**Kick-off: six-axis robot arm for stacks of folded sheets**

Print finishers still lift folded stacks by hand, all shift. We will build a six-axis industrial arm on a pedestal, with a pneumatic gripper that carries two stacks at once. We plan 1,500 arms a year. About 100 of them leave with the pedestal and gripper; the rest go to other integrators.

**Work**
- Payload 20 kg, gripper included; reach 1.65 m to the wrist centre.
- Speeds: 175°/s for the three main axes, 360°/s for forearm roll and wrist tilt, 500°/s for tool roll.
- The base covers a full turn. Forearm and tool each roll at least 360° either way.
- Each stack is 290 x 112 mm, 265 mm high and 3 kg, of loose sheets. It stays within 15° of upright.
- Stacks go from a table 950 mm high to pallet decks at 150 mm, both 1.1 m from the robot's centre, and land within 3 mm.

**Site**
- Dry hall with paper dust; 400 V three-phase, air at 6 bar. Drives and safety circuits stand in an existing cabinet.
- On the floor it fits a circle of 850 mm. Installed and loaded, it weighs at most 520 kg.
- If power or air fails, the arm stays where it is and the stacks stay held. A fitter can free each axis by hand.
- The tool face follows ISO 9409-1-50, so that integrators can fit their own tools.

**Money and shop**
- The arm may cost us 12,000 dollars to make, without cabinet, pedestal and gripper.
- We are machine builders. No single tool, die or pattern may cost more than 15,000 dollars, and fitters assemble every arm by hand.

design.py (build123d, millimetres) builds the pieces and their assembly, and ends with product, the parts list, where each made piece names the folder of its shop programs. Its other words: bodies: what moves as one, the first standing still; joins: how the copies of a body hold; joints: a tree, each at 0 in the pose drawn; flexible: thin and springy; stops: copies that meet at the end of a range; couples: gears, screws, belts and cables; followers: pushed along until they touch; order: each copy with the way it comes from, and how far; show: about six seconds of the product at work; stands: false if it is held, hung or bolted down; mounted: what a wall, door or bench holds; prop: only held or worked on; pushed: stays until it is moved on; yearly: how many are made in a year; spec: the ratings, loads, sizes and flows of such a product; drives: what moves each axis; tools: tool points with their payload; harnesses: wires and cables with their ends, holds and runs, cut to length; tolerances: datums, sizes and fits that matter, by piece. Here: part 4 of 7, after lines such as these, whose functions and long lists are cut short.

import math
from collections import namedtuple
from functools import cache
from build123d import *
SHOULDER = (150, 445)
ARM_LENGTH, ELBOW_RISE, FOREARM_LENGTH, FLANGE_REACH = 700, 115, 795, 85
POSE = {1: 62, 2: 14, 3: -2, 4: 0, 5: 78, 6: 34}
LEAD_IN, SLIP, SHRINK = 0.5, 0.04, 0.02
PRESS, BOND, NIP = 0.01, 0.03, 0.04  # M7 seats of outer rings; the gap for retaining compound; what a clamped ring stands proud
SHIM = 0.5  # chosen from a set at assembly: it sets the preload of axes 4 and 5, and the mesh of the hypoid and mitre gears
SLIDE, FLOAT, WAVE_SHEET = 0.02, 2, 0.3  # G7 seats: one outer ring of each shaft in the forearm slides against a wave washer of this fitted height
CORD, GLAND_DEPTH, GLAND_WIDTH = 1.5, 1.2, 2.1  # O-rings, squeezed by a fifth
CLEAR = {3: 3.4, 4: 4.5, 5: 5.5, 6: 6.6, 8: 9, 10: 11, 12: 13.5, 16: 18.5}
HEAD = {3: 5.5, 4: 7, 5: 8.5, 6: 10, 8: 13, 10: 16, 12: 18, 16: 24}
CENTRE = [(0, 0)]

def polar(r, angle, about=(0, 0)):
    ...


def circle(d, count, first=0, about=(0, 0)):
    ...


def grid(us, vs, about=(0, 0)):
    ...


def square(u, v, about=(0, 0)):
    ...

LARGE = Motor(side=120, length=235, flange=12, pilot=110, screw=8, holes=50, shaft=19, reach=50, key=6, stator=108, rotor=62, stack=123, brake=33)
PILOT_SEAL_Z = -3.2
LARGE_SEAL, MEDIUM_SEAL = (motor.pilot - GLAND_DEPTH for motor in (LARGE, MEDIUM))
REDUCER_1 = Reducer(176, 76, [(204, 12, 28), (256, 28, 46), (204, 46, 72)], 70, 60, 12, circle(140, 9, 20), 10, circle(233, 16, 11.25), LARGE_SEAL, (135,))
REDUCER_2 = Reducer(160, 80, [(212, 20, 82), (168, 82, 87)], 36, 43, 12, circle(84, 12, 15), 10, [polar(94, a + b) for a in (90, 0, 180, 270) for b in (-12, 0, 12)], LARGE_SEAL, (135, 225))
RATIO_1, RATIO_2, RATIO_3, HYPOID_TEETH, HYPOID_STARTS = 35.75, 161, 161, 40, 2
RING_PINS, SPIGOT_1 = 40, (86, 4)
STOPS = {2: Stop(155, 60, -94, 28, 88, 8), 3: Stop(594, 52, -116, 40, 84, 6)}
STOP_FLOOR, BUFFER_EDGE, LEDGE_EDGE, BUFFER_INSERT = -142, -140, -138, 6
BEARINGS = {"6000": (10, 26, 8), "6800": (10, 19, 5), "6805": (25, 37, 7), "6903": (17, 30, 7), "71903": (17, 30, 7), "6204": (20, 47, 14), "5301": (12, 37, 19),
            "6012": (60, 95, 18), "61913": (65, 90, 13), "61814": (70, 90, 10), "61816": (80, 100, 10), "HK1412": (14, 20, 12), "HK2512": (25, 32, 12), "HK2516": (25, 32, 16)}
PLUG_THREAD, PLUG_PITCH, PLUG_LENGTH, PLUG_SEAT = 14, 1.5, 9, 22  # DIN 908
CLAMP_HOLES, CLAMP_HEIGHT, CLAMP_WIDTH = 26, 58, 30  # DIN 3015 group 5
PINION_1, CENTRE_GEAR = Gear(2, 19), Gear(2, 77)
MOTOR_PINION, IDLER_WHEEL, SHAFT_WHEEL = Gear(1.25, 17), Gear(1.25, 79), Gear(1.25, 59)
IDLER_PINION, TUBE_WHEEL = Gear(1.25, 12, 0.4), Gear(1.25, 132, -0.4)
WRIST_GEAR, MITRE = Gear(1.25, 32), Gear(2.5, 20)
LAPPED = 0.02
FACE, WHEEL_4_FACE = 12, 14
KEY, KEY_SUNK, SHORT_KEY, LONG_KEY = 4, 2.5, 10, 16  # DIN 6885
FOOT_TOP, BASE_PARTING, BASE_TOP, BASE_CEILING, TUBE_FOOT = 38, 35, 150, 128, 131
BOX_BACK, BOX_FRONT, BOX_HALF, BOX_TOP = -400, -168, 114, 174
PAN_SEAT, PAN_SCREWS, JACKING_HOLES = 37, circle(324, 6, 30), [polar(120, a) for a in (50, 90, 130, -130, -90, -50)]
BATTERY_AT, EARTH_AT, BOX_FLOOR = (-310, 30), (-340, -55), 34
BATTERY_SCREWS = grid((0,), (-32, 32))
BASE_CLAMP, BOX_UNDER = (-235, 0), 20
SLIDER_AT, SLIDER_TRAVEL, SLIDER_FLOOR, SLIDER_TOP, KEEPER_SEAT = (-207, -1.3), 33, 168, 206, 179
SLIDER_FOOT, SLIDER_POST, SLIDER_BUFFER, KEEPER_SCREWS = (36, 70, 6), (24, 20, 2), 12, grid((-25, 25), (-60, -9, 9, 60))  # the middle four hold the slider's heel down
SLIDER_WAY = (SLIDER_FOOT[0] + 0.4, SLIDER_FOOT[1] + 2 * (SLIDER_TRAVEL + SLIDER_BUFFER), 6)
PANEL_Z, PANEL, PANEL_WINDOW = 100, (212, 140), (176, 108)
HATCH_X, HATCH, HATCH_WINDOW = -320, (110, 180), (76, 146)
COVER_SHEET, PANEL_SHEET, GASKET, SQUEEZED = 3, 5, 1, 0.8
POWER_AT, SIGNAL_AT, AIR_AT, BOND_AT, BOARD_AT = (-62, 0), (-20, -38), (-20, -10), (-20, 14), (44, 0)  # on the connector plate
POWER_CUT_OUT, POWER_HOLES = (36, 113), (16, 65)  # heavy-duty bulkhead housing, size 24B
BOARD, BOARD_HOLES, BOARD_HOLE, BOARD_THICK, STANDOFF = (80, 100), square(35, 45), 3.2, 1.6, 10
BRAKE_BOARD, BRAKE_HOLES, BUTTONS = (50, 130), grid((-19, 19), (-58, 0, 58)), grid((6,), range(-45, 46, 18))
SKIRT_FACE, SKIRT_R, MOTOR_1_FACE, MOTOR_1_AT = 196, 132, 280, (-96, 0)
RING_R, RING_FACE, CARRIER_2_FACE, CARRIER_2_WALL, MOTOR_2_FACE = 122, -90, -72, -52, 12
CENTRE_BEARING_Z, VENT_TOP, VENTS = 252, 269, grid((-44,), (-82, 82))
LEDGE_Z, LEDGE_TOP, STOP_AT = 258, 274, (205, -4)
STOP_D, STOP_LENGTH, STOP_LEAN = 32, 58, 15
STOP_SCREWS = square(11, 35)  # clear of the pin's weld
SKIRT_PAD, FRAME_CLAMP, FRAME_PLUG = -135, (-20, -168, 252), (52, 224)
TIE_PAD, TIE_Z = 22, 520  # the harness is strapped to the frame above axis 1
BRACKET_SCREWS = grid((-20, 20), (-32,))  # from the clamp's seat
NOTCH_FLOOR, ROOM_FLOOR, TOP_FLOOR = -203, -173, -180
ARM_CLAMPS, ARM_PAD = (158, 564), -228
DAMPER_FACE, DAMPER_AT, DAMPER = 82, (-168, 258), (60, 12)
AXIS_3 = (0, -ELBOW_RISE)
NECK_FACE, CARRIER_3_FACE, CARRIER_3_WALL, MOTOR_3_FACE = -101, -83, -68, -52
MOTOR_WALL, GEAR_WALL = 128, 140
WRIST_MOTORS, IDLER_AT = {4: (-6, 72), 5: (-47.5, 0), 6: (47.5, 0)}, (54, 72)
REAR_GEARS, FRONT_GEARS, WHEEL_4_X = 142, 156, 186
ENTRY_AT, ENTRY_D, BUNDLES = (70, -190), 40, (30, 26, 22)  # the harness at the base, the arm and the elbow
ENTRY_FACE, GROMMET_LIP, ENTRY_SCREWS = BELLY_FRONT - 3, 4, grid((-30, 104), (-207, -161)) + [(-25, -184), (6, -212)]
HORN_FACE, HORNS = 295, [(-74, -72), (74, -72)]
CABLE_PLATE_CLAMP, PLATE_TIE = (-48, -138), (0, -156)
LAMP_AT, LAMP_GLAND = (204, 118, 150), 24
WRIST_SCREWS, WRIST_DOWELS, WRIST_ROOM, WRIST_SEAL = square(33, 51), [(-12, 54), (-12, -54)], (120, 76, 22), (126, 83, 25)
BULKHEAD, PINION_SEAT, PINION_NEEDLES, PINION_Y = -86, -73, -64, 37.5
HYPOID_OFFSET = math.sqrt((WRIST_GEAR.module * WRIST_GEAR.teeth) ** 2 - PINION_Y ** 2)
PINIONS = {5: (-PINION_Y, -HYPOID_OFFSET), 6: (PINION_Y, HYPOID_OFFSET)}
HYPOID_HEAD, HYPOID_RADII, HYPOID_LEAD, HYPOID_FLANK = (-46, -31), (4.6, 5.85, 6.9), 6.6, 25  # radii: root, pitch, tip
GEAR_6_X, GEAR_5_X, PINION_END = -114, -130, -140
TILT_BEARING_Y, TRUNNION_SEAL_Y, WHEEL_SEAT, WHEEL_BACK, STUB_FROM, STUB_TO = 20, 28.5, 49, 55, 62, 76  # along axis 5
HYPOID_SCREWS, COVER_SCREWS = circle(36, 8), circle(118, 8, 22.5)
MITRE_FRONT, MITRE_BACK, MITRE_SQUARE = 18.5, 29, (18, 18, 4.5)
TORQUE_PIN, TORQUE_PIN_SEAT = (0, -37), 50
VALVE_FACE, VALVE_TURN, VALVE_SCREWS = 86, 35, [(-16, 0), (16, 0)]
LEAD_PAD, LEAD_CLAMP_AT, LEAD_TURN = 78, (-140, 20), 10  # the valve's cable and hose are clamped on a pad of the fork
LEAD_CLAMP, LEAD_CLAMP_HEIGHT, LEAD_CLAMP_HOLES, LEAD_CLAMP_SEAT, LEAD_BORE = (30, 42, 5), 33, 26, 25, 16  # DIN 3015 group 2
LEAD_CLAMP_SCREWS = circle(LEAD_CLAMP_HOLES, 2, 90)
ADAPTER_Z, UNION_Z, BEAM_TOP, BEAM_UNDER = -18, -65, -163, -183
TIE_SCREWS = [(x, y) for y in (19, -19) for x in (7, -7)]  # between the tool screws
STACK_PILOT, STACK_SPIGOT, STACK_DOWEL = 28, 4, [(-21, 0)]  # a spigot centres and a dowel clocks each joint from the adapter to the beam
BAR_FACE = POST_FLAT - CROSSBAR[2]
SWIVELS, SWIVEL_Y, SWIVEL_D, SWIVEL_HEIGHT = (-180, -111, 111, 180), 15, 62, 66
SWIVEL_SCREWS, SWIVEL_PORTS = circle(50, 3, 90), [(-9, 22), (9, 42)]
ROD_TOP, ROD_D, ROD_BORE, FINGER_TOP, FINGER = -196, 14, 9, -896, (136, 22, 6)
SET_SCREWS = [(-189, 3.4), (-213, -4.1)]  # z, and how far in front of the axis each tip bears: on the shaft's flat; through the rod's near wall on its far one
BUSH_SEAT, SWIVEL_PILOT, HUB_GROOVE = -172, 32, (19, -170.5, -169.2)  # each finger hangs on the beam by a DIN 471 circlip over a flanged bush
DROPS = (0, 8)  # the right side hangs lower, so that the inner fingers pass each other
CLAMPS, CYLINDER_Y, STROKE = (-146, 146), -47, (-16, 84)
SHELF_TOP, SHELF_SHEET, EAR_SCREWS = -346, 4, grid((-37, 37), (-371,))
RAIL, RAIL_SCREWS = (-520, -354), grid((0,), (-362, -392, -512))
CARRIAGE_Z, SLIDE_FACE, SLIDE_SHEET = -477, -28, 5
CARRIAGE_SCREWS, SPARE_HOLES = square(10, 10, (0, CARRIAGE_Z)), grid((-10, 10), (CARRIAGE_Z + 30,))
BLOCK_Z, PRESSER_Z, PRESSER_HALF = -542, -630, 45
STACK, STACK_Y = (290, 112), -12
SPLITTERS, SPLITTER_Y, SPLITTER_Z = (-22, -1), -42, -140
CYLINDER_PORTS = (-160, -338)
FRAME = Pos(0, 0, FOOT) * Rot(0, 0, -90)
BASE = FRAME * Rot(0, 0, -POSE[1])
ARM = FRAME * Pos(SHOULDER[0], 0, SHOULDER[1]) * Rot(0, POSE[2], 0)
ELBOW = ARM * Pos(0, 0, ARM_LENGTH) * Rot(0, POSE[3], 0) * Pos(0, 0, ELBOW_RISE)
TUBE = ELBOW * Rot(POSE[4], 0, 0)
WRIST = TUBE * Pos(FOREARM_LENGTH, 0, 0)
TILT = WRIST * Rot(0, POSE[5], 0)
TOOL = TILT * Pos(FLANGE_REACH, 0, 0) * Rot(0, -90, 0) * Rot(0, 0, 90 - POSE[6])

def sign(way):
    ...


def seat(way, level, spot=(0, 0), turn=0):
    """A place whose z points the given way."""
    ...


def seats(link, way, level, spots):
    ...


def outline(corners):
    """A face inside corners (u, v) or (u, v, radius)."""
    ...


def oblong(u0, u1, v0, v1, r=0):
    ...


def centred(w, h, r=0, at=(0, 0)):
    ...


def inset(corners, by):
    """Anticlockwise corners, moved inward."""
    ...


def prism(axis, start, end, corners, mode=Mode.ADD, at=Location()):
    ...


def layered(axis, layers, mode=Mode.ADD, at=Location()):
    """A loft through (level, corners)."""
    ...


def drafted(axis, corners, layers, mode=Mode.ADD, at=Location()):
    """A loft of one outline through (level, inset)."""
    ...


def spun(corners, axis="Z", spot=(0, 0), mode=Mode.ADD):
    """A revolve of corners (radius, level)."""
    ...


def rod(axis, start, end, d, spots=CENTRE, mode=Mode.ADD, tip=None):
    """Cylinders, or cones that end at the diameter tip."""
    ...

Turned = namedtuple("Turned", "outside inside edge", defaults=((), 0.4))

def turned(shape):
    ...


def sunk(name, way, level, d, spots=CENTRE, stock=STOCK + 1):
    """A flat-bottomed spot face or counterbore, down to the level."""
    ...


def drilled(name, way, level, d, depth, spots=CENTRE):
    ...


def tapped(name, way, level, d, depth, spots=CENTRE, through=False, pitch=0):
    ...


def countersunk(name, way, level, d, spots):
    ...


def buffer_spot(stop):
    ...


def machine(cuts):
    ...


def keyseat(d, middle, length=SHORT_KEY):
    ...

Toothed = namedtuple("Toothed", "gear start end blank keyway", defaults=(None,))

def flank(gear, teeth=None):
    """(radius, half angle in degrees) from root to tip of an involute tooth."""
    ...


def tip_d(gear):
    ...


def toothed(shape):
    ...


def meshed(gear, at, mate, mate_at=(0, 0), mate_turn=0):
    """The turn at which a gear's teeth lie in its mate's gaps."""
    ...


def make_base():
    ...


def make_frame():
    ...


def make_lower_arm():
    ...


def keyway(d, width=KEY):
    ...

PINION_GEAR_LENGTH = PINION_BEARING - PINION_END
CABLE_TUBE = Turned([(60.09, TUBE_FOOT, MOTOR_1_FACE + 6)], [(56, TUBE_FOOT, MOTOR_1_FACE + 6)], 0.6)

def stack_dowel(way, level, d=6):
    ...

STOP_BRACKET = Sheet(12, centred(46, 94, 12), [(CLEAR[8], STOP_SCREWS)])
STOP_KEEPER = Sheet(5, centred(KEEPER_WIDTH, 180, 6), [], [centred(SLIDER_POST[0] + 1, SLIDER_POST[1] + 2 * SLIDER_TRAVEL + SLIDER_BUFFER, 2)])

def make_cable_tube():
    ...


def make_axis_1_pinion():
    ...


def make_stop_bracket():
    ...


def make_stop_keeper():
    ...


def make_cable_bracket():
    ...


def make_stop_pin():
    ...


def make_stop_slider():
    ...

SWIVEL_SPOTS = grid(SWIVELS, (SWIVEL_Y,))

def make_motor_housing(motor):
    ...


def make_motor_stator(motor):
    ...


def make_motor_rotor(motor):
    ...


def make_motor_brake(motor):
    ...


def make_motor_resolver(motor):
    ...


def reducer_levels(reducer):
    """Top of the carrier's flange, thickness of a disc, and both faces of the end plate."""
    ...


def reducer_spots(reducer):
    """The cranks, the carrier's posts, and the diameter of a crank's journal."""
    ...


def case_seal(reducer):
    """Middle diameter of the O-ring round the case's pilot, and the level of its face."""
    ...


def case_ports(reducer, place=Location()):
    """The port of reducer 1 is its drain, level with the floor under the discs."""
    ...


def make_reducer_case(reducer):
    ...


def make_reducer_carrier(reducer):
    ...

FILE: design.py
def make_reducer_disc(reducer):
    cranks, posts, journal = reducer_spots(reducer)
    crest, lobes = (reducer.hub - round(reducer.hub / 28)) / 2 - 0.3, RING_PINS - 1
    with BuildPart() as disc:
        extrude(outline([(*polar(crest + 0.4 - 3.4 * (k % 2), 180 * k / lobes), 2.5) for k in range(2 * lobes)]), reducer_levels(reducer)[1])
        for d, spots in ((reducer.bore + 3, CENTRE), (1.8 * journal + 5, posts), (1.8 * journal, cranks)):
            rod("Z", 0, reducer.length, d, spots, Mode.SUBTRACT)
    return disc.part


def make_reducer_crank(reducer):
    (flange, _, plate, top), journal = reducer_levels(reducer), reducer_spots(reducer)[2]
    with BuildPart() as crank:
        turned(Turned([(journal, flange - 4, flange), (1.8 * journal, flange, plate), (journal, plate, top + 1), (reducer.hub - 14 - 2 * reducer.crank, top + 1, reducer.length - 2)]))
    return crank.part


def sun_d(reducer):
    return 4 * reducer.crank - reducer.hub + 13


def make_input_gear(reducer, motor, gap):
    top, end = reducer_levels(reducer)[3], motor.reach - gap
    with BuildPart() as gear:
        turned(Turned([(motor.shaft + 11, 6 - gap, max(end + 5, 8)), (14, max(end + 5, 8), top + 1), (sun_d(reducer), top + 1, reducer.length - 2), (12, reducer.length - 2, reducer.length + 5)]))
        rod("Z", 6 - gap, end + 1, motor.shaft, mode=Mode.SUBTRACT)
        prism("Z", 6 - gap, end + 1, oblong(0, keyway(motor.shaft, motor.key)[1], -motor.key / 2, motor.key / 2), Mode.SUBTRACT)
    return gear.part


def make_centre_gear():
    top, journal = reducer_levels(REDUCER_1)[3], CENTRE_BEARING_Z - BASE_TOP
    with BuildPart() as gear:
        toothed(Toothed(CENTRE_GEAR, journal - 20, journal - 6, Turned(
            [(REDUCER_1.bore - 0.1, top - 10, top + 1), (sun_d(REDUCER_1), top + 1, journal - 20), (tip_d(CENTRE_GEAR), journal - 20, journal - 6), (75, journal - 6, journal), (70, journal, journal + 9.5)],
            [(62, top - 10, journal + 9.5)])))
    return gear.part


def discs(place, reducer):
    flange, disc, _, _ = reducer_levels(reducer)
    return [place * Pos(0, 0, flange + 0.3 + k * (disc + 0.4)) for k in range(2)]


def cranks(place, reducer):
    return [place * Pos(*spot) for spot in reducer_spots(reducer)[0]]


# ======== Bought wrist gears ========
HYPOID_KEYSEAT = keyseat(12, PINION_END + PINION_GEAR_LENGTH / 2, LONG_KEY)
HYPOID_END = [tapped("End screw", "-Z", PINION_END + 0.5, 6, 14, through=True)]


def hypoid_half(r):
    """Half the thickness of a pinion's tooth, along its axis."""
    return HYPOID_LEAD / HYPOID_STARTS / 4 - (r - HYPOID_RADII[1]) * math.tan(math.radians(HYPOID_FLANK))


@cache
def make_hypoid_pinion():
    """Two left-handed teeth on a hardened shaft, which runs in needles just behind them."""
    (heel, toe), edges, step = HYPOID_HEAD, [], 360 / HYPOID_STARTS
    side = [(r, 360 * hypoid_half(r) / HYPOID_LEAD) for r in HYPOID_RADII]
    for k in range(HYPOID_STARTS):
        rise, fall, after = ([polar(r, (k + n) * step + s * half) for r, half in side] for n, s in ((0, -1), (0, 1), (1, -1)))
        arcs = [rise, (rise[-1], polar(HYPOID_RADII[-1], k * step), fall[-1]), fall[::-1], (fall[0], polar(HYPOID_RADII[0], (k + 0.5) * step), after[0])]
        edges += [Edge.make_three_point_arc(*arc) for arc in arcs]
    with BuildPart() as pinion:
        turned(Turned([(12, PINION_END + 0.5, PINION_SEAT + SHIM), (17, PINION_SEAT + SHIM, PINION_SEAT + 6), (14, PINION_SEAT + 6, heel - 1)]))
        rod("Z", heel - 2, heel, 14)
        machine([*HYPOID_END, HYPOID_KEYSEAT])
        add(Solid.extrude_linear_with_rotation(Pos(0, 0, heel) * Face(Wire(edges)), (0, 0, heel), (0, 0, toe - heel), -360 * (toe - heel) / HYPOID_LEAD))
    return pinion.part


def hypoid_tooth(r):
    """A wheel tooth's outline at r from the pinion's axis: the track of a gap of the pinion, as both turn."""
    pitch, z = HYPOID_LEAD / HYPOID_STARTS, PINION_Y + r
    starts = (HYPOID_HEAD[0] + hypoid_half(r) + 2 * LAPPED, HYPOID_HEAD[0] + pitch - hypoid_half(r) - 2 * LAPPED)
    flanks = [[Vector(x, -HYPOID_OFFSET, z).rotate(Axis.Z, 360 * (start - x) / pitch / HYPOID_TEETH) for x in range(-44, -31, 3)] for start in starts]
    return Wire([Edge.make_spline(flanks[0]), Edge.make_line(flanks[0][-1], flanks[1][-1]), Edge.make_spline(flanks[1][::-1]), Edge.make_line(flanks[1][0], flanks[0][0])])

@cache
def make_hypoid_wheel():
    tip, root = HYPOID_RADII[0] + 0.2, HYPOID_RADII[-1] + 0.2
    tooth = Solid.make_loft([hypoid_tooth(tip), hypoid_tooth(root + 0.1)], ruled=True)
    with BuildPart() as gear:
        spun([(12, WHEEL_SEAT), (33, WHEEL_SEAT), (34, PINION_Y + root), (46.5, PINION_Y + root), (46.5, WHEEL_BACK - 3), (44, WHEEL_BACK), (12, WHEEL_BACK)])
        with PolarLocations(0, HYPOID_TEETH):
            add(tooth)
        rod("Z", WHEEL_SEAT, WHEEL_BACK, CLEAR[6], HYPOID_SCREWS, Mode.SUBTRACT)
    return gear.part


@cache
def make_mitre_gear():
    """The pitch cone's apex is the origin."""
    side = [(r / math.sqrt(2), math.radians(half) * r) for r, half in flank(MITRE, MITRE.teeth * math.sqrt(2))]
    side, back, root = [(side[0][0] - 0.6, side[0][1])] + side, MITRE.module * MITRE.teeth, side[0][0]
    heel = [Vector(r, s * w, back - r) for s, run in ((-1, side), (1, side[::-1])) for r, w in run]
    tooth = Solid.make_loft([Wire.make_polygon([p * share for p in heel]) for share in (0.69, 0.99)], ruled=True)
    with BuildPart() as gear:
        spun([(0, MITRE_FRONT), (MITRE_FRONT * root / (back - root), MITRE_FRONT), (root, back - root), (back - MITRE_BACK, MITRE_BACK), (0, MITRE_BACK)])
        with PolarLocations(0, MITRE.teeth):
            add(tooth)
        prism("Z", MITRE_FRONT, MITRE_BACK, inset(centred(*MITRE_SQUARE), -BOND / 2), Mode.SUBTRACT)
    return gear.part


# ======== Standard parts ========

def hexagon(flats):
    return circle(flats / math.cos(math.pi / 6), 6)


@cache
def make_cap_screw(d, length):
    r, tip = HEAD[d] / 2, min(0.12 * d, 0.6)
    with BuildPart() as screw:
        spun([(0, -length), (d / 2 - tip, -length), (d / 2, tip - length), (d / 2, 0), (r, 0), (r, 0.9 * d), (0.9 * r, d), (0, d)])
        prism("Z", 0.45 * d, d, hexagon({3: 2.5, 4: 3, 5: 4, 6: 5}.get(d, d - 2)), Mode.SUBTRACT)
    return screw.part


@cache
def make_button_screw(d, length):
    r = {5: 9.5, 6: 10.5}[d] / 2
    with BuildPart() as screw:
        spun([(0, -length), (d / 2 - 0.6, -length), (d / 2, 0.6 - length), (d / 2, 0), (r, 0), (r, 0.1 * d), (0.75 * r, 0.42 * d, 0.6 * d), (0.4 * r, 0.55 * d), (0, 0.55 * d)])
        prism("Z", 0.22 * d, d, hexagon(d - 2), Mode.SUBTRACT)
    return screw.part


@cache
def make_countersunk_screw(d, length):
    with BuildPart() as screw:
        spun([(0, -length), (d / 2 - 0.5, -length), (d / 2, 0.5 - length), (d / 2, -0.62 * d), (1.12 * d, 0), (0, 0)])
        prism("Z", -0.44 * d, 0, hexagon(d - 2), Mode.SUBTRACT)
    return screw.part


@cache
def make_set_screw(d, length):
    with BuildPart() as screw:
        turned(Turned([(d, -length, 0)], edge=0.6))
        prism("Z", -2, 0, hexagon(d / 2), Mode.SUBTRACT)
    return screw.part


@cache
def make_nut(d, flats, height):
    with BuildPart() as nut:
        prism("Z", 0, height, hexagon(flats))
        rod("Z", 0, height, d, mode=Mode.SUBTRACT)
    return nut.part


@cache
def make_lock_nut():
    with BuildPart() as nut:
        add(make_nut(6, 10, 5.2))
        spun([(3, 5.2), (4.7, 5.2), (4, 7), (3, 7)])
    return nut.part


@cache
def make_ring(bore, outside, length):
    """Washers, bushes, sleeves, standoffs and, without a bore, dowels."""
    with BuildPart() as ring:
        spun(oblong(bore / 2, outside / 2, 0, length))
    return ring.part


def race_d(bearing):
    bore, outside, _ = BEARINGS[bearing]
    return bore + 0.32 * (outside - bore)


def make_needle_bearing(bearing):
    """A drawn cup whose needles run on the hardened shaft."""
    bore, outside, width = BEARINGS[bearing]
    with BuildPart() as cup:
        turned(Turned([(outside, 0, width)], [(bore + SLIP, 0, width)], 0.6))
    return cup.part


def make_countersunk_washer():
    with BuildPart() as washer:
        turned(Turned([(25, 0, 3.5)], [(CLEAR[5], 0, 3.5)], 0.2))
        machine([countersunk("Countersink", "+Z", 3.5, 11.2, CENTRE)])
    return washer.part


def make_inner_ring(bearing):
    return make_ring(BEARINGS[bearing][0], race_d(bearing), BEARINGS[bearing][2])


@cache
def make_outer_ring(bearing):
    _, outside, width = BEARINGS[bearing]
    shield = (outside + race_d(bearing)) / 2
    with BuildPart() as ring:
        turned(Turned([(outside, 0, width)], [(shield, 0, 0.3), (race_d(bearing) + 0.06, 0.3, width - 0.3), (shield, width - 0.3, width)], 0.1))
    return ring.part


def make_wave_washer(bearing):
    """Three waves, which press on the outer ring and on the floor of its seat. Its ends overlap, and it is sprung into the bore; drawn closed"""
    outside, swell = BEARINGS[bearing][1] + SLIDE, (FLOAT - WAVE_SHEET) / 2 + 0.1
    rims = [Edge.make_spline([Vector(*polar(d / 2, a), (FLOAT - WAVE_SHEET) / 2 + swell * math.cos(math.radians(3 * a))) for a in range(0, 360, 15)], periodic=True)
            for d in (0.86 * outside, outside)]
    with BuildPart() as washer:
        add(Solid.extrude(Face.make_surface_from_curves(*rims), (0, 0, WAVE_SHEET)))
    return washer.part


@cache
def make_lip_seal(bore, outside, width):
    r0, r1 = bore / 2, outside / 2
    wall = (r1 - r0) / 4
    with BuildPart() as seal:
        spun([(r0 + 0.5, 0), (r1, 0), (r1, width), (r1 - wall, width), (r1 - wall, width / 3), (r0 + 1.5 * wall, width / 3), (r0 + wall, 0.9 * width), (r0, 0.9 * width), (r0, 0.5 * width)])
    return seal.part


@cache
def make_key(length):
    with BuildPart() as key:
        prism("X", 0, KEY, centred(KEY, length, KEY / 2))
    return key.part


@cache
def make_oil_plug():
    with BuildPart() as plug:
        turned(Turned([(PLUG_THREAD, -PLUG_LENGTH, 0), (19, 0, 3)]))
        prism("Z", -2, 3, hexagon(6), Mode.SUBTRACT)
    return plug.part


@cache
def make_o_ring(middle):
    with BuildPart() as ring:
        Torus(middle / 2, CORD / 2)
    return ring.part


def make_wrist_o_ring():
    path = outline(centred(*WRIST_SEAL)).outer_wire()
    with BuildPart() as ring:
        with BuildSketch(Plane(path @ 0, z_dir=path % 0)):
            Circle(1)
        sweep(path=path)
    return ring.part


def make_end_cap():
    with BuildPart() as cap:
        spun([(0, 5), (30, 5), (30, 0), (32.5, 0), (32.5, 7, 1), (0, 7)])
    return cap.part


def make_damper():
    with BuildPart() as damper:
        drafted("Z", centred(DAMPER[0], DAMPER[0], 7), [(0, 0), (DAMPER[1] - 2, 1), (DAMPER[1], 3)])
        machine([sunk("Counterbore", "+Z", 6, 14, stock=DAMPER[1]), drilled("Screw", "+Z", 6, CLEAR[6], 6)])
    return damper.part


def make_slider_buffer():
    with BuildPart() as buffer:
        (width, length, corner), inner = SLIDER_WAY, SLIDER_WAY[1] / 2 - SLIDER_BUFFER
        prism("Z", SLIDER_FLOOR, KEEPER_SEAT - 1, [(-width / 2, inner), (width / 2, inner), (width / 2, length / 2, corner), (-width / 2, length / 2, corner)])
    return buffer.part


def make_buffer(stop):
    """Its screw bears on a steel insert, deeper than the buffer is ever squeezed."""
    height = stop.face - stop.lug
    with BuildPart() as buffer:
        drafted("Z", centred(stop.top - BUFFER_EDGE, stop.length, 3), [(0, 0), (height - 1, 0), (height, 1)])
        machine([sunk("Counterbore", "+Z", BUFFER_INSERT, HEAD[stop.screw] + 1, stock=height), drilled("Screw", "+Z", BUFFER_INSERT, CLEAR[stop.screw], BUFFER_INSERT)])
    return buffer.part


def buffer_seats(stop, above=0):
    return [ARM * seat(way, sign(way) * (stop.lug + above), buffer_spot(stop)) for way in ("-X", "+X")]


def make_breather():
    with BuildPart() as breather:
        turned(Turned([(10, -10, 4)], edge=0.6))
        prism("Z", 3, 10, hexagon(13))
        rod("Z", -10, 8, 4, mode=Mode.SUBTRACT)
        rod("Y", -7, 7, 2, [(0, 6)], Mode.SUBTRACT)
    return breather.part


def make_edge_bush():
    with BuildPart() as bush:
        spun([(26, -10), (28, -10), (28, 0), (29.8, 0), (29.8, 5, 1), (25, 5, 3.5), (25, -6)])
    return bush.part


def make_tie_mount():
    with BuildPart() as mount:
        prism("Z", 0, 4, oblong(-9, 9, -28, 10, 3))
        prism("Z", 4, 10, oblong(-9, 9, -10, 10, 3))
        prism("X", -9, 9, oblong(-5, 5, 4, 7), Mode.SUBTRACT)
        rod("Z", 0, 4, CLEAR[6], [(0, -20)], Mode.SUBTRACT)
    return mount.part


def make_finger_bush():
    with BuildPart() as bush:
        turned(Turned([(23, -10, 0), (30, 0, 1.5)], [(20, -10, 1.5)], 0.2))
    return bush.part


def make_circlip():
    with BuildPart() as clip:
        spun(oblong(HUB_GROOVE[0] / 2, HUB_GROOVE[0] / 2 + 2.6, 0, 1.2))
        rod("Z", 0, 1.2, 4, grid((11.6,), (-3.2, 3.2)))
        rod("Z", 0, 1.2, 2, grid((11.6,), (-3.2, 3.2)), Mode.SUBTRACT)
        prism("Z", 0, 1.2, oblong(0, 15, -1, 1), Mode.SUBTRACT)
    return clip.part


CLAMP_THREADS = [tapped("Screws", "+Z", CLAMP_HEIGHT, 6, 14, grid((-CLAMP_HOLES, CLAMP_HOLES), (0,)), through=True)]


def make_cable_clamp(bore, tapping=()):
    with BuildPart() as clamp:
        prism("Z", 0, CLAMP_HEIGHT, centred(71, CLAMP_WIDTH, 8))
        with Locations([(0, y, CLAMP_HEIGHT / 2) for y in (-CLAMP_WIDTH / 2, CLAMP_WIDTH / 2)]):
            Box(72, 6, 1, mode=Mode.SUBTRACT)
        rod("Y", -CLAMP_WIDTH, CLAMP_WIDTH, bore, [(0, CLAMP_HEIGHT / 2)], Mode.SUBTRACT)
        rod("Z", 0, CLAMP_HEIGHT - sum(cut.depth for cut in tapping), CLEAR[6], grid((-CLAMP_HOLES, CLAMP_HOLES), (0,)), Mode.SUBTRACT)
        machine(tapping)
    return clamp.part


def make_wrist_clamp():
    with BuildPart() as clamp:
        prism("Z", 0, LEAD_CLAMP_HEIGHT, centred(*LEAD_CLAMP))
        rod("X", -LEAD_CLAMP[0], LEAD_CLAMP[0], LEAD_BORE, [(0, LEAD_CLAMP_HEIGHT / 2)], Mode.SUBTRACT)
        fillet(clamp.edges(Select.LAST).filter_by(GeomType.CIRCLE), 3)
        with Locations([(0, y, LEAD_CLAMP_HEIGHT / 2) for y in (-LEAD_CLAMP[1] / 2, LEAD_CLAMP[1] / 2)]):
            Box(LEAD_CLAMP[0], 6, 1, mode=Mode.SUBTRACT)  # seam between the halves
        rod("Z", 0, LEAD_CLAMP_SEAT, CLEAR[6], LEAD_CLAMP_SCREWS, Mode.SUBTRACT)
        rod("Z", LEAD_CLAMP_SEAT, LEAD_CLAMP_HEIGHT, HEAD[6] + 1, LEAD_CLAMP_SCREWS, Mode.SUBTRACT)
    return clamp.part


def clamp_screws(*clamps):
    return [clamp * Pos(x, 0, CLAMP_HEIGHT) for clamp in clamps for x in (-CLAMP_HOLES, CLAMP_HOLES)]


def under_clamp(clamp, sheet):
    return seats(clamp, "-Z", -sheet, grid((-CLAMP_HOLES, CLAMP_HOLES), (0,)))


def make_grommet():
    with BuildPart() as grommet:
        spun([(BUNDLES[2] / 2, -8, 1), (ENTRY_D / 2, -8), (ENTRY_D / 2, 0), (ENTRY_D / 2 + 5, 0), (ENTRY_D / 2 + 5, GROMMET_LIP, 2), (BUNDLES[2] / 2, GROMMET_LIP, 2)])
    return grommet.part


# ======== Bought electrical parts ========
POWER_PORTS, POWER_EARTHS = grid((0,), (-36, -22, -10, 0, 20, 30, 10, 39)), grid((0,), (-48, 48))  # each port's contacts stand in one row
INSERT_DEPTH, CONTACT_PITCH = 16, 4


def make_power_socket():
    """A bulkhead housing with four crimp modules in a frame, which has an earth terminal at each end."""
    with BuildPart() as socket:
        prism("Z", -3, 0, centred(43, 140, 4))
        prism("Z", -28, -3, centred(43, 120, 5))
        prism("Z", -28, -12, centred(37, 114, 3), Mode.SUBTRACT)
        prism("Z", 0, INSERT_DEPTH, centred(34, 104, 2))
        rod("Z", -3, 0, CLEAR[4], square(*POWER_HOLES), Mode.SUBTRACT)
    return socket.part


def make_signal_socket():
    with BuildPart() as socket:
        prism("Z", -3, 0, centred(26, 26, 3))
        turned(Turned([(21, -20, -3), (20, -3, 10)]))
        rod("Z", -20, -8, 17, mode=Mode.SUBTRACT)
        rod("Z", -3, 0, CLEAR[3], square(10, 10), Mode.SUBTRACT)
    return socket.part


def make_air_inlet():
    with BuildPart() as inlet:
        prism("Z", -6, 0, hexagon(17))
        rod("Z", -18, 14, 12)
        rod("Z", -18, 14, 5, mode=Mode.SUBTRACT)
    return inlet.part


def make_battery():
    with BuildPart() as battery:
        prism("Y", -26, 26, oblong(-15, 15, 0, 17, 6))
        prism("Z", 0, 3, centred(14, 76, 4))
        rod("Z", 0, 3, CLEAR[4], BATTERY_SCREWS, Mode.SUBTRACT)
    return battery.part


def make_measurement_board():
    with BuildPart() as board:
        prism("Z", 0, BOARD_THICK, centred(*BOARD))
        rod("Z", 0, BOARD_THICK, BOARD_HOLE, BOARD_HOLES, Mode.SUBTRACT)
    return board.part


def make_brake_release_board():
    with BuildPart() as board:
        prism("Z", 0, BOARD_THICK, centred(*BRAKE_BOARD))
        rod("Z", 0, BOARD_THICK, BOARD_HOLE, BRAKE_HOLES, Mode.SUBTRACT)
    return board.part


def make_lamp():
    with BuildPart() as lamp:
        turned(Turned([(9, -LAMP_GLAND, -16, 13), (16, -16, 0), (30, 0, 50), (27, 50, 54)], edge=1))
    return lamp.part


def make_lamp_lens():
    with BuildPart() as lens:
        spun([(0, 54), (12, 54), (11, 68, 10), (0, 68)])
    return lens.part


# ======== Bought pneumatic parts and the load ========
UNION_PORTS, UNION_COLLAR = grid((-6, 6), (-26, -43)), -50
UNION_DOWEL_HOLE = 6.1  # the spigots centre the rotor, so its dowels have play
UNION_LUG, UNION_BUSH = (-33, -21), 10  # the torque pin holds the ring by a rubber bush, so that the ring follows its rotor
VALVE_PORTS = grid((-15, -5, 5, 15), (11,))
RIGHT_OUTLETS, LEFT_OUTLETS = grid((-17, -7), (-58,)), grid((-6, 6), (40,))  # blue and red, to each presser
SPLITTER_PORTS = grid((-5, 5), (-4, 4))
SWIVEL_THREADS = [tapped("Screws", "-Z", 0, 4, 12, SWIVEL_SCREWS, through=True), tapped("Ports", "-Y", -27, 5, 5, SWIVEL_PORTS, through=True)]
CYLINDER_THREADS = [tapped("Ports", "+X", 9, 5, 4.5, [(0, z - SHELF_TOP) for z in CYLINDER_PORTS], through=True)]
CARRIAGE_THREADS = [tapped("Screws", "-Y", SLIDE_FACE, 3, 4, CARRIAGE_SCREWS, through=True)]
ROD_END = BLOCK_Z - 4 - SHELF_TOP


def make_valve():
    with BuildPart() as valve:
        prism("Z", 0, 20, centred(64, 42, 3))
        prism("Z", 19.5, 20, centred(64, 0.6), Mode.SUBTRACT)  # seam between the two valves
        rod("X", 32, 40, 9, VALVE_PORTS)
        rod("X", -40, -32, 12, [(-8, 11), (8, 11)])
        rod("Z", 0, 20, CLEAR[4], VALVE_SCREWS, Mode.SUBTRACT)
    return valve.part


def make_union_rotor():
    with BuildPart() as rotor:
        turned(Turned([(STACK_PILOT - SLIDE, UNION_Z - STACK_SPIGOT, UNION_Z), (64, UNION_Z, UNION_COLLAR), (56, UNION_COLLAR, ADAPTER_Z), (STACK_PILOT - SLIDE, ADAPTER_Z, ADAPTER_Z + STACK_SPIGOT)]))
        machine([stack_dowel("+Z", ADAPTER_Z, UNION_DOWEL_HOLE), stack_dowel("-Z", UNION_Z, UNION_DOWEL_HOLE)])
        prism("Z", UNION_Z, UNION_COLLAR - 2, oblong(SPLITTERS[0] - 8, SPLITTERS[1] + 8, SPLITTER_Y - 8, -16, 6))
        prism("Z", UNION_Z, UNION_COLLAR - 2, oblong(-13, 13, 24, 47, 6))
        rod("Z", UNION_Z, UNION_Z - 6, 9, LEFT_OUTLETS)
        rod("X", 20, 38, 9, RIGHT_OUTLETS)
        rod("Z", UNION_Z, ADAPTER_Z, CLEAR[6], TIE_SCREWS, Mode.SUBTRACT)
        rod("Z", UNION_Z, UNION_Z + 10, 8, grid(SPLITTERS, (SPLITTER_Y,)), Mode.SUBTRACT)
    return rotor.part


def make_union_ring():
    with BuildPart() as ring:
        rod("Z", UNION_COLLAR + 0.5, ADAPTER_Z - 1, 66)
        prism("Z", *UNION_LUG, oblong(TORQUE_PIN[1] - 9, -28, -8, 8, 4))
        rod("Y", -28, -42, 10, UNION_PORTS)
        rod("Z", UNION_COLLAR, ADAPTER_Z, 56.06, mode=Mode.SUBTRACT)
        rod("Z", UNION_COLLAR, ADAPTER_Z, UNION_BUSH, [TORQUE_PIN[::-1]], Mode.SUBTRACT)
    return ring.part


@cache
def make_splitter():
    with BuildPart() as splitter:
        layered("Z", [(0, centred(20, 16, 4)), (16, centred(20, 16, 4)), (24, centred(13, 13, 6)), (34, centred(13, 13, 6))])
        rod("Z", 34, UNION_Z + 10 - SPLITTER_Z, 8)
        rod("Z", 0, 8, 4, SPLITTER_PORTS, Mode.SUBTRACT)
    return splitter.part


@cache
def make_elbow_fitting():
    with BuildPart() as fitting:
        turned(Turned([(5, -4, 0), (9, 0, 14)]))
        rod("X", 0, 15, 8, [(0, 9)])
        rod("X", 9, 15, 4, [(0, 9)], Mode.SUBTRACT)
    return fitting.part


@cache
def make_swivel_actuator():
    with BuildPart() as body:
        turned(Turned([(SWIVEL_PILOT - SLIP, -2, 0), (SWIVEL_D, 0, 32), (SWIVEL_D - 2, 32, 33), (SWIVEL_D, 33, SWIVEL_HEIGHT), (22, SWIVEL_HEIGHT, SWIVEL_HEIGHT + 4)], [(8.06, -2, SWIVEL_HEIGHT + 4)], 0.6))
        for low, high in ((1, 31), (34, SWIVEL_HEIGHT - 1)):
            prism("Z", low, high, oblong(-16, 16, 0.2 - SWIVEL_D / 2, -24, 2))  # port boss
        machine([sunk("Port seats", "-Y", -27, 11, SWIVEL_PORTS), *SWIVEL_THREADS])
    return body.part


@cache
def make_swivel_shaft():
    with BuildPart() as shaft:
        turned(Turned([(8, ROD_TOP + 2 - BEAM_TOP, SWIVEL_HEIGHT + 19)]))
        prism("Z", -60, -20, oblong(-4, 4, -5, -SET_SCREWS[0][1]), Mode.SUBTRACT)
    return shaft.part


@cache
def make_cylinder():
    """ISO 6432, bore 16."""
    with BuildPart() as barrel:
        turned(Turned([(16, -16, 0), (20, 0, 16), (17.6, 16, 178), (20, 178, 196)]))
        rod("Z", -16, 20, 6.06, mode=Mode.SUBTRACT)
        rod("Z", 20, 32 + STROKE[1] - STROKE[0], 16, mode=Mode.SUBTRACT)
        machine([sunk("Port seats", "+X", 9, 10, CYLINDER_THREADS[0].spots), *CYLINDER_THREADS])
    return barrel.part


@cache
def make_piston_rod():
    with BuildPart() as piston:
        turned(Turned([(6, ROD_END, 20 - STROKE[0]), (15.94, 20 - STROKE[0], 32 - STROKE[0])]))
        prism("Z", ROD_END + 13, ROD_END + 17, hexagon(10))  # its lock nut
    return piston.part


@cache
def make_rail():
    with BuildPart() as rail:
        prism("Z", *RAIL, oblong(-6, 6, BAR_FACE - 8, BAR_FACE))
        rod("Z", *RAIL, 2.4, grid((-6, 6), (BAR_FACE - 5.5,)), Mode.SUBTRACT)
        holes = grid((0,), range(RAIL_SCREWS[0][1], RAIL[0], -30))
        machine([sunk("Counterbores", "-Y", BAR_FACE - 4, 6, holes), drilled("Screws", "-Y", BAR_FACE - 4, CLEAR[3], 4, holes)])
    return rail.part


@cache
def make_carriage():
    ends = (CARRIAGE_Z - 22, CARRIAGE_Z + 22)
    with BuildPart() as carriage:
        prism("Z", *ends, oblong(-13.5, 13.5, SLIDE_FACE, BAR_FACE - 3, 1))
        prism("Z", *ends, oblong(-6.04, 6.04, BAR_FACE - 8.04, BAR_FACE), Mode.SUBTRACT)
        rod("Z", *ends, 2.32, grid((-6, 6), (BAR_FACE - 5.5,)))
        machine(CARRIAGE_THREADS)
    return carriage.part


@cache
def make_paper_stack():
    """It droops beside the fingers and is dented by the presser's blades."""
    half, height, layers = STACK[0] / 2, PRESSER_Z - FINGER_TOP, 20
    edge = [(half - 3 * (k % 2) - 2 * (k % 3 == 0), -24 + (height + 32) * k / layers) for k in range(layers + 1)]
    side = [(48, 0), (80, -5), (112, -14), *edge, (116, height + 18), (84, height + 15), (PRESSER_HALF + 1, height), (PRESSER_HALF - 5, height), (24, height + 7)]
    with BuildPart() as stack:
        prism("Y", -STACK[1], 0, side + [(-x, z) for x, z in side[::-1]])
        for k in range(1, layers):
            z, droop = height * k / layers, 24 - 26 * k / layers
            fold = [(x, z - droop * (abs(x) / half) ** 2.4) for x in range(-150, 151, 50)]
            prism("Y", -STACK[1] - 1, 2 + k % 3 - STACK[1], fold + [(x, v + 3) for x, v in fold[::-1]], Mode.SUBTRACT)
    return stack.part


# ======== Places ========
PANEL_PLACE = BASE * seat("+X", BOX_BACK - SQUEEZED - PANEL_SHEET, (0, PANEL_Z))
EARTH = BASE * Pos(*EARTH_AT, BOX_FLOOR + 0.6)  # on a serrated washer that bites through the paint
PLATE_EARTH = PANEL_PLACE * Pos(*BOND_AT, PANEL_SHEET + 0.6)
HATCH_PLACE = BASE * Pos(HATCH_X, 0, BOX_TOP + SQUEEZED)
BOARD_PLACE = PANEL_PLACE * Pos(*BOARD_AT, STANDOFF)
BRAKE_BOARD_PLACE = HATCH_PLACE * Pos(0, 0, COVER_SHEET - STANDOFF - BOARD_THICK)
CARRIERS = {1: BASE * Pos(0, 0, BASE_TOP), 2: FRAME * seat("-Y", CARRIER_2_FACE, SHOULDER), 3: ELBOW * seat("-Y", CARRIER_3_FACE, AXIS_3)}
CASES = {1: FRAME * Pos(0, 0, BASE_TOP), 2: ARM * seat("-Y", CARRIER_2_FACE), 3: ARM * seat("-Y", CARRIER_3_FACE, (0, ARM_LENGTH))}
MOTORS = {1: FRAME * seat("+Z", MOTOR_1_FACE, MOTOR_1_AT, -90), 2: FRAME * seat("+Y", MOTOR_2_FACE, SHOULDER), 3: ELBOW * seat("+Y", MOTOR_3_FACE, AXIS_3),
          **{axis: ELBOW * seat("-X", MOTOR_WALL, spot) for axis, spot in WRIST_MOTORS.items()}}
IDLER_TURN = meshed(IDLER_PINION, IDLER_AT, TUBE_WHEEL)
PINION_TURNS = {1: meshed(PINION_1, MOTOR_1_AT, CENTRE_GEAR), 4: meshed(MOTOR_PINION, WRIST_MOTORS[4], IDLER_WHEEL, IDLER_AT, IDLER_TURN),
                5: meshed(MOTOR_PINION, WRIST_MOTORS[5], SHAFT_WHEEL), 6: meshed(MOTOR_PINION, WRIST_MOTORS[6], SHAFT_WHEEL)}
MOTOR_PINIONS = [ELBOW * (seat("-X", FRONT_GEARS + FACE, spot, -PINION_TURNS[axis]) if axis == 5 else seat("+X", REAR_GEARS, spot, PINION_TURNS[axis])) for axis, spot in WRIST_MOTORS.items()]
IDLER, SHAFTS = ELBOW * seat("+X", 0, IDLER_AT, IDLER_TURN), TUBE * seat("+X", 0)
RIGHT_SIDE, LEFT_SIDE, TAIL = TILT * seat("-Y", 0), TILT * seat("+Y", 0), TILT * seat("-X", 0)
CROSS_TURN = 180 / MITRE.teeth - POSE[6]
SPINDLE, CROSS = TILT * seat("+X", 0, turn=POSE[6]), TILT * seat("+Y", 0, turn=CROSS_TURN)


def hypoid_places(spot, side, wheel_turn):
    """A pinion in mesh with its spur gear, and its wheel turned on its screws to suit."""
    ratio = HYPOID_TEETH / HYPOID_STARTS
    rest = math.remainder(meshed(WRIST_GEAR, spot, WRIST_GEAR) - ratio * wheel_turn, 360 / WRIST_GEAR.teeth)
    return WRIST * seat("+X", 0, spot, ratio * wheel_turn + rest), side * Rot(0, 0, rest / ratio)


HYPOIDS, HYPOID_WHEELS = zip(hypoid_places(PINIONS[5], RIGHT_SIDE, -POSE[5]), hypoid_places(PINIONS[6], CROSS, POSE[5] + CROSS_TURN))

VALVE, UNION = WRIST * seat("+Y", VALVE_FACE, turn=VALVE_TURN), TILT * Pos(FLANGE_REACH, 0, 0) * Rot(0, -90, 0)
WRIST_CLAMP = WRIST * seat("+Y", LEAD_PAD, LEAD_CLAMP_AT, -LEAD_TURN)
LAMP = ELBOW * Pos(*LAMP_AT)
SLIDER, TIE_MOUNT = BASE * Pos(*SLIDER_AT), FRAME * seat("-X", TIE_PAD, (0, TIE_Z), 180)
CABLE_CLAMPS = [BASE * seat("+Z", BOX_FLOOR, BASE_CLAMP, 90), FRAME * Pos(*FRAME_CLAMP), *seats(ARM, "-Y", ARM_PAD, grid((0,), ARM_CLAMPS)),
                ELBOW * seat("-X", HORN_FACE, CABLE_PLATE_CLAMP, 90)]
HUBS = [TOOL * Pos(*spot) for spot in SWIVEL_SPOTS]
RODS = [hub * Pos(0, 0, -DROPS[k // 2]) for k, hub in enumerate(HUBS)]
GUIDES = [TOOL * Pos(x, 0, 0) for x in CLAMPS]
SLIDES = [guide * Pos(0, 0, -drop) for guide, drop in zip(GUIDES, DROPS)]
CYLINDERS = [guide * seat("+Z", SHELF_TOP, (0, CYLINDER_Y), 180 * k) for k, guide in enumerate(GUIDES)]
SWIVEL_FITTINGS = [hub * seat("-Y", -27, (x, BEAM_TOP + z), -30 if k < 2 else -150) for k, hub in enumerate(HUBS) for x, z in SWIVEL_PORTS]
CYLINDER_FITTINGS = [barrel * seat("+X", 9, (0, z - SHELF_TOP), turn) for barrel, turns in zip(CYLINDERS, ((-90, 90), (90, 90))) for z, turn in zip(CYLINDER_PORTS, turns)]


def copies(piece, places):
    return [place * piece for place in places]


if __name__ == "__main__":
    assembly = Compound(children=[
        # Base and axis 1
        BASE * make_base(),  # Base-1
        BASE * make_cable_tube(),  # Cable tube-1
        *copies(make_edge_bush(), [BASE * seat("-Z", BASE_CEILING - 2), BASE * seat("+Z", CABLE_TUBE.outside[0][2])]),  # Edge bush
        SLIDER * make_stop_slider(),  # Stop slider-1
        *copies(make_slider_buffer(), [SLIDER, SLIDER * Rot(0, 0, 180)]),  # Axis 1 buffer
        SLIDER * Pos(0, 0, KEEPER_SEAT) * make_stop_keeper(),  # Stop keeper-1
        *copies(make_countersunk_screw(6, 16), seats(SLIDER, "+Z", KEEPER_SEAT + STOP_KEEPER.thickness, KEEPER_SCREWS)),  # Keeper screw
        CABLE_CLAMPS[0] * make_cable_clamp(BUNDLES[0], CLAMP_THREADS),  # Base clamp-1
        *copies(make_cap_screw(6, 70), seats(BASE, "-Z", BOX_UNDER, grid(BASE_CLAMP[:1], (-CLAMP_HOLES, CLAMP_HOLES)))),  # Clamp screw
        *copies(make_set_screw(8, 8), seats(BASE, "+Z", BASE_TOP - 3, JACKING_HOLES)),  # Blanking plug
        CARRIERS[1] * Pos(0, 0, GLAND_DEPTH / 2) * make_o_ring(LARGE_SEAL),  # Large O-ring-1
        FRAME * make_frame(),  # Frame-1
        FRAME * seat("-Z", CENTRE_BEARING_Z + 19) * make_lip_seal(60, 75, 8),  # Cable tube seal-1
        FRAME * Pos(0, 0, CENTRE_BEARING_Z) * make_inner_ring("61814"),  # Centre gear bearing inner ring-1
        FRAME * Pos(0, 0, CENTRE_BEARING_Z) * make_outer_ring("61814"),  # Centre gear bearing outer ring-1
        CASES[1] * Pos(0, 0, case_seal(REDUCER_1)[1] - GLAND_DEPTH / 2) * make_o_ring(case_seal(REDUCER_1)[0]),  # Reducer 1 O-ring-1
        CARRIERS[1] * make_reducer_carrier(REDUCER_1),  # Reducer 1 carrier-1
        CASES[1] * make_reducer_case(REDUCER_1),  # Reducer 1 case-1
        *copies(make_reducer_disc(REDUCER_1), discs(CARRIERS[1], REDUCER_1)),  # Reducer 1 disc
        *copies(make_reducer_crank(REDUCER_1), cranks(CARRIERS[1], REDUCER_1)),  # Reducer 1 crank
        CASES[1] * make_centre_gear(),  # Reducer 1 input gear-1
        *copies(make_cap_screw(10, 35), seats(FRAME, "-Z", BASE_TOP + REDUCER_1.case[1][1], REDUCER_1.case_screws)),  # Reducer 1 case screw
        *copies(make_cap_screw(12, 40), seats(BASE, "-Z", BASE_CEILING, REDUCER_1.screws)),  # Reducer 1 carrier screw
        MOTORS[1] * make_motor_housing(LARGE),  # Large motor housing-1
        MOTORS[1] * make_motor_stator(LARGE),  # Large motor stator-1
        MOTORS[1] * Rot(0, 0, 90 + PINION_TURNS[1]) * make_motor_rotor(LARGE),  # Large motor rotor-1
        MOTORS[1] * make_motor_brake(LARGE),  # Large motor brake-1
        MOTORS[1] * make_motor_resolver(LARGE),  # Large motor resolver-1
        MOTORS[1] * Pos(0, 0, PILOT_SEAL_Z) * make_o_ring(LARGE_SEAL),  # Large O-ring-2
        FRAME * seat("+Z", MOTOR_1_FACE - LARGE.reach, MOTOR_1_AT, PINION_TURNS[1]) * make_axis_1_pinion(),  # Axis 1 pinion-1
        *copies(make_cap_screw(8, 25), seats(MOTORS[1], "+Z", LARGE.flange, square(LARGE.holes, LARGE.holes))),  # Large motor screw
        FRAME * seat("-Y", -126, FRAME_PLUG) * make_oil_plug(),  # Oil plug-1
        FRAME * seat("+Z", VENT_TOP, VENTS[0]) * make_set_screw(10, 10),  # Filler plug-1
        FRAME * seat("+Z", VENT_TOP, VENTS[1]) * make_breather(),  # Vent plug-1
        case_ports(REDUCER_1, CASES[1])[0] * make_oil_plug(),  # Oil drain plug-1
        TIE_MOUNT * make_tie_mount(),  # Tie mount-1
        TIE_MOUNT * Pos(0, -20, 4) * make_button_screw(6, 12),  # Tie mount screw-1
        FRAME * seat("-Z", LEDGE_Z, STOP_AT) * make_stop_bracket(),  # Stop bracket-1
        FRAME * Pos(STOP_AT[0], STOP_AT[1] - 7, LEDGE_Z - STOP_BRACKET.thickness) * Rot(0, 0, 90) * Rot(0, -STOP_LEAN, 0) * make_stop_pin(),  # Stop pin-1
        *copies(make_cap_screw(8, 20), seats(FRAME * Pos(*STOP_AT), "-Z", LEDGE_Z - STOP_BRACKET.thickness, STOP_SCREWS)),  # Stop screw
        # Axis 2 and lower arm
        CARRIERS[2] * Pos(0, 0, GLAND_DEPTH / 2) * make_o_ring(LARGE_SEAL),  # Large O-ring-3
        CARRIERS[2] * make_reducer_carrier(REDUCER_2),  # Reducer 2 carrier-1
        CASES[2] * make_reducer_case(REDUCER_2),  # Reducer 2 case-1
        *copies(make_reducer_disc(REDUCER_2), discs(CARRIERS[2], REDUCER_2)),  # Reducer 2 disc
        *copies(make_reducer_crank(REDUCER_2), cranks(CARRIERS[2], REDUCER_2)),  # Reducer 2 crank
        CARRIERS[2] * make_input_gear(REDUCER_2, LARGE, MOTOR_2_FACE - CARRIER_2_FACE),  # Reducer 2 input gear-1
        *copies(make_cap_screw(12, 40), seats(CARRIERS[2], "-Z", CARRIER_2_FACE - CARRIER_2_WALL, REDUCER_2.screws)),  # Reducer 2 carrier screw
        *copies(make_oil_plug(), case_ports(REDUCER_2, CASES[2])),  # Oil plug
        CASES[2] * Pos(0, 0, case_seal(REDUCER_2)[1] - GLAND_DEPTH / 2) * make_o_ring(case_seal(REDUCER_2)[0]),  # Reducer 2 O-ring-1
        MOTORS[2] * make_motor_housing(LARGE),  # Large motor housing-2
        MOTORS[2] * make_motor_stator(LARGE),  # Large motor stator-2
        MOTORS[2] * make_motor_rotor(LARGE),  # Large motor rotor-2
        MOTORS[2] * make_motor_brake(LARGE),  # Large motor brake-2
        MOTORS[2] * make_motor_resolver(LARGE),  # Large motor resolver-2
        MOTORS[2] * Pos(0, 0, PILOT_SEAL_Z) * make_o_ring(LARGE_SEAL),  # Large O-ring-4
        *copies(make_cap_screw(8, 25), seats(MOTORS[2], "+Z", LARGE.flange, square(LARGE.holes, LARGE.holes))),  # Large motor screw
        FRAME * seat("-Y", SKIRT_PAD, FRAME_CLAMP[::2]) * make_cable_bracket(),  # Cable bracket-1
        *copies(make_cap_screw(6, 12), seats(FRAME * seat("-Y", SKIRT_PAD, FRAME_CLAMP[::2]), "+Z", SHELF_SHEET, BRACKET_SCREWS)),  # Bracket screw
        CABLE_CLAMPS[1] * make_cable_clamp(BUNDLES[1]),  # Arm clamp-1
        *copies(make_cap_screw(6, 70), clamp_screws(CABLE_CLAMPS[1])),  # Clamp screw
        *copies(make_lock_nut(), under_clamp(CABLE_CLAMPS[1], SHELF_SHEET)),  # Lock nut
        ARM * make_lower_arm(),  # Lower arm-1
        *copies(make_cap_screw(10, 35), seats(ARM, "-Y", ROOM_FLOOR, REDUCER_2.case_screws[:3])),  # Inner shoulder screw
        *copies(make_cap_screw(10, 65), seats(ARM, "-Y", NOTCH_FLOOR, REDUCER_2.case_screws[3:])),  # Shoulder screw
        ARM * seat("+X", DAMPER_FACE, DAMPER_AT) * make_damper(),  # Damper-1
        *copies(make_cap_screw(6, 16), seats(ARM, "+X", DAMPER_FACE + 6, [DAMPER_AT])),  # Damper screw
        *copies(make_buffer(STOPS[2]), buffer_seats(STOPS[2])),  # Axis 2 buffer
        *copies(make_cap_screw(STOPS[2].screw, 20), buffer_seats(STOPS[2], BUFFER_INSERT)),  # Axis 2 buffer screw
        *copies(make_buffer(STOPS[3]), buffer_seats(STOPS[3])),  # Axis 3 buffer
        *copies(make_cap_screw(STOPS[3].screw, 16), buffer_seats(STOPS[3], BUFFER_INSERT)),  # Axis 3 buffer screw
        *copies(make_cable_clamp(BUNDLES[1]), CABLE_CLAMPS[2:4]),  # Arm clamp
        *copies(make_cap_screw(6, 70), clamp_screws(*CABLE_CLAMPS[2:4])),  # Clamp screw
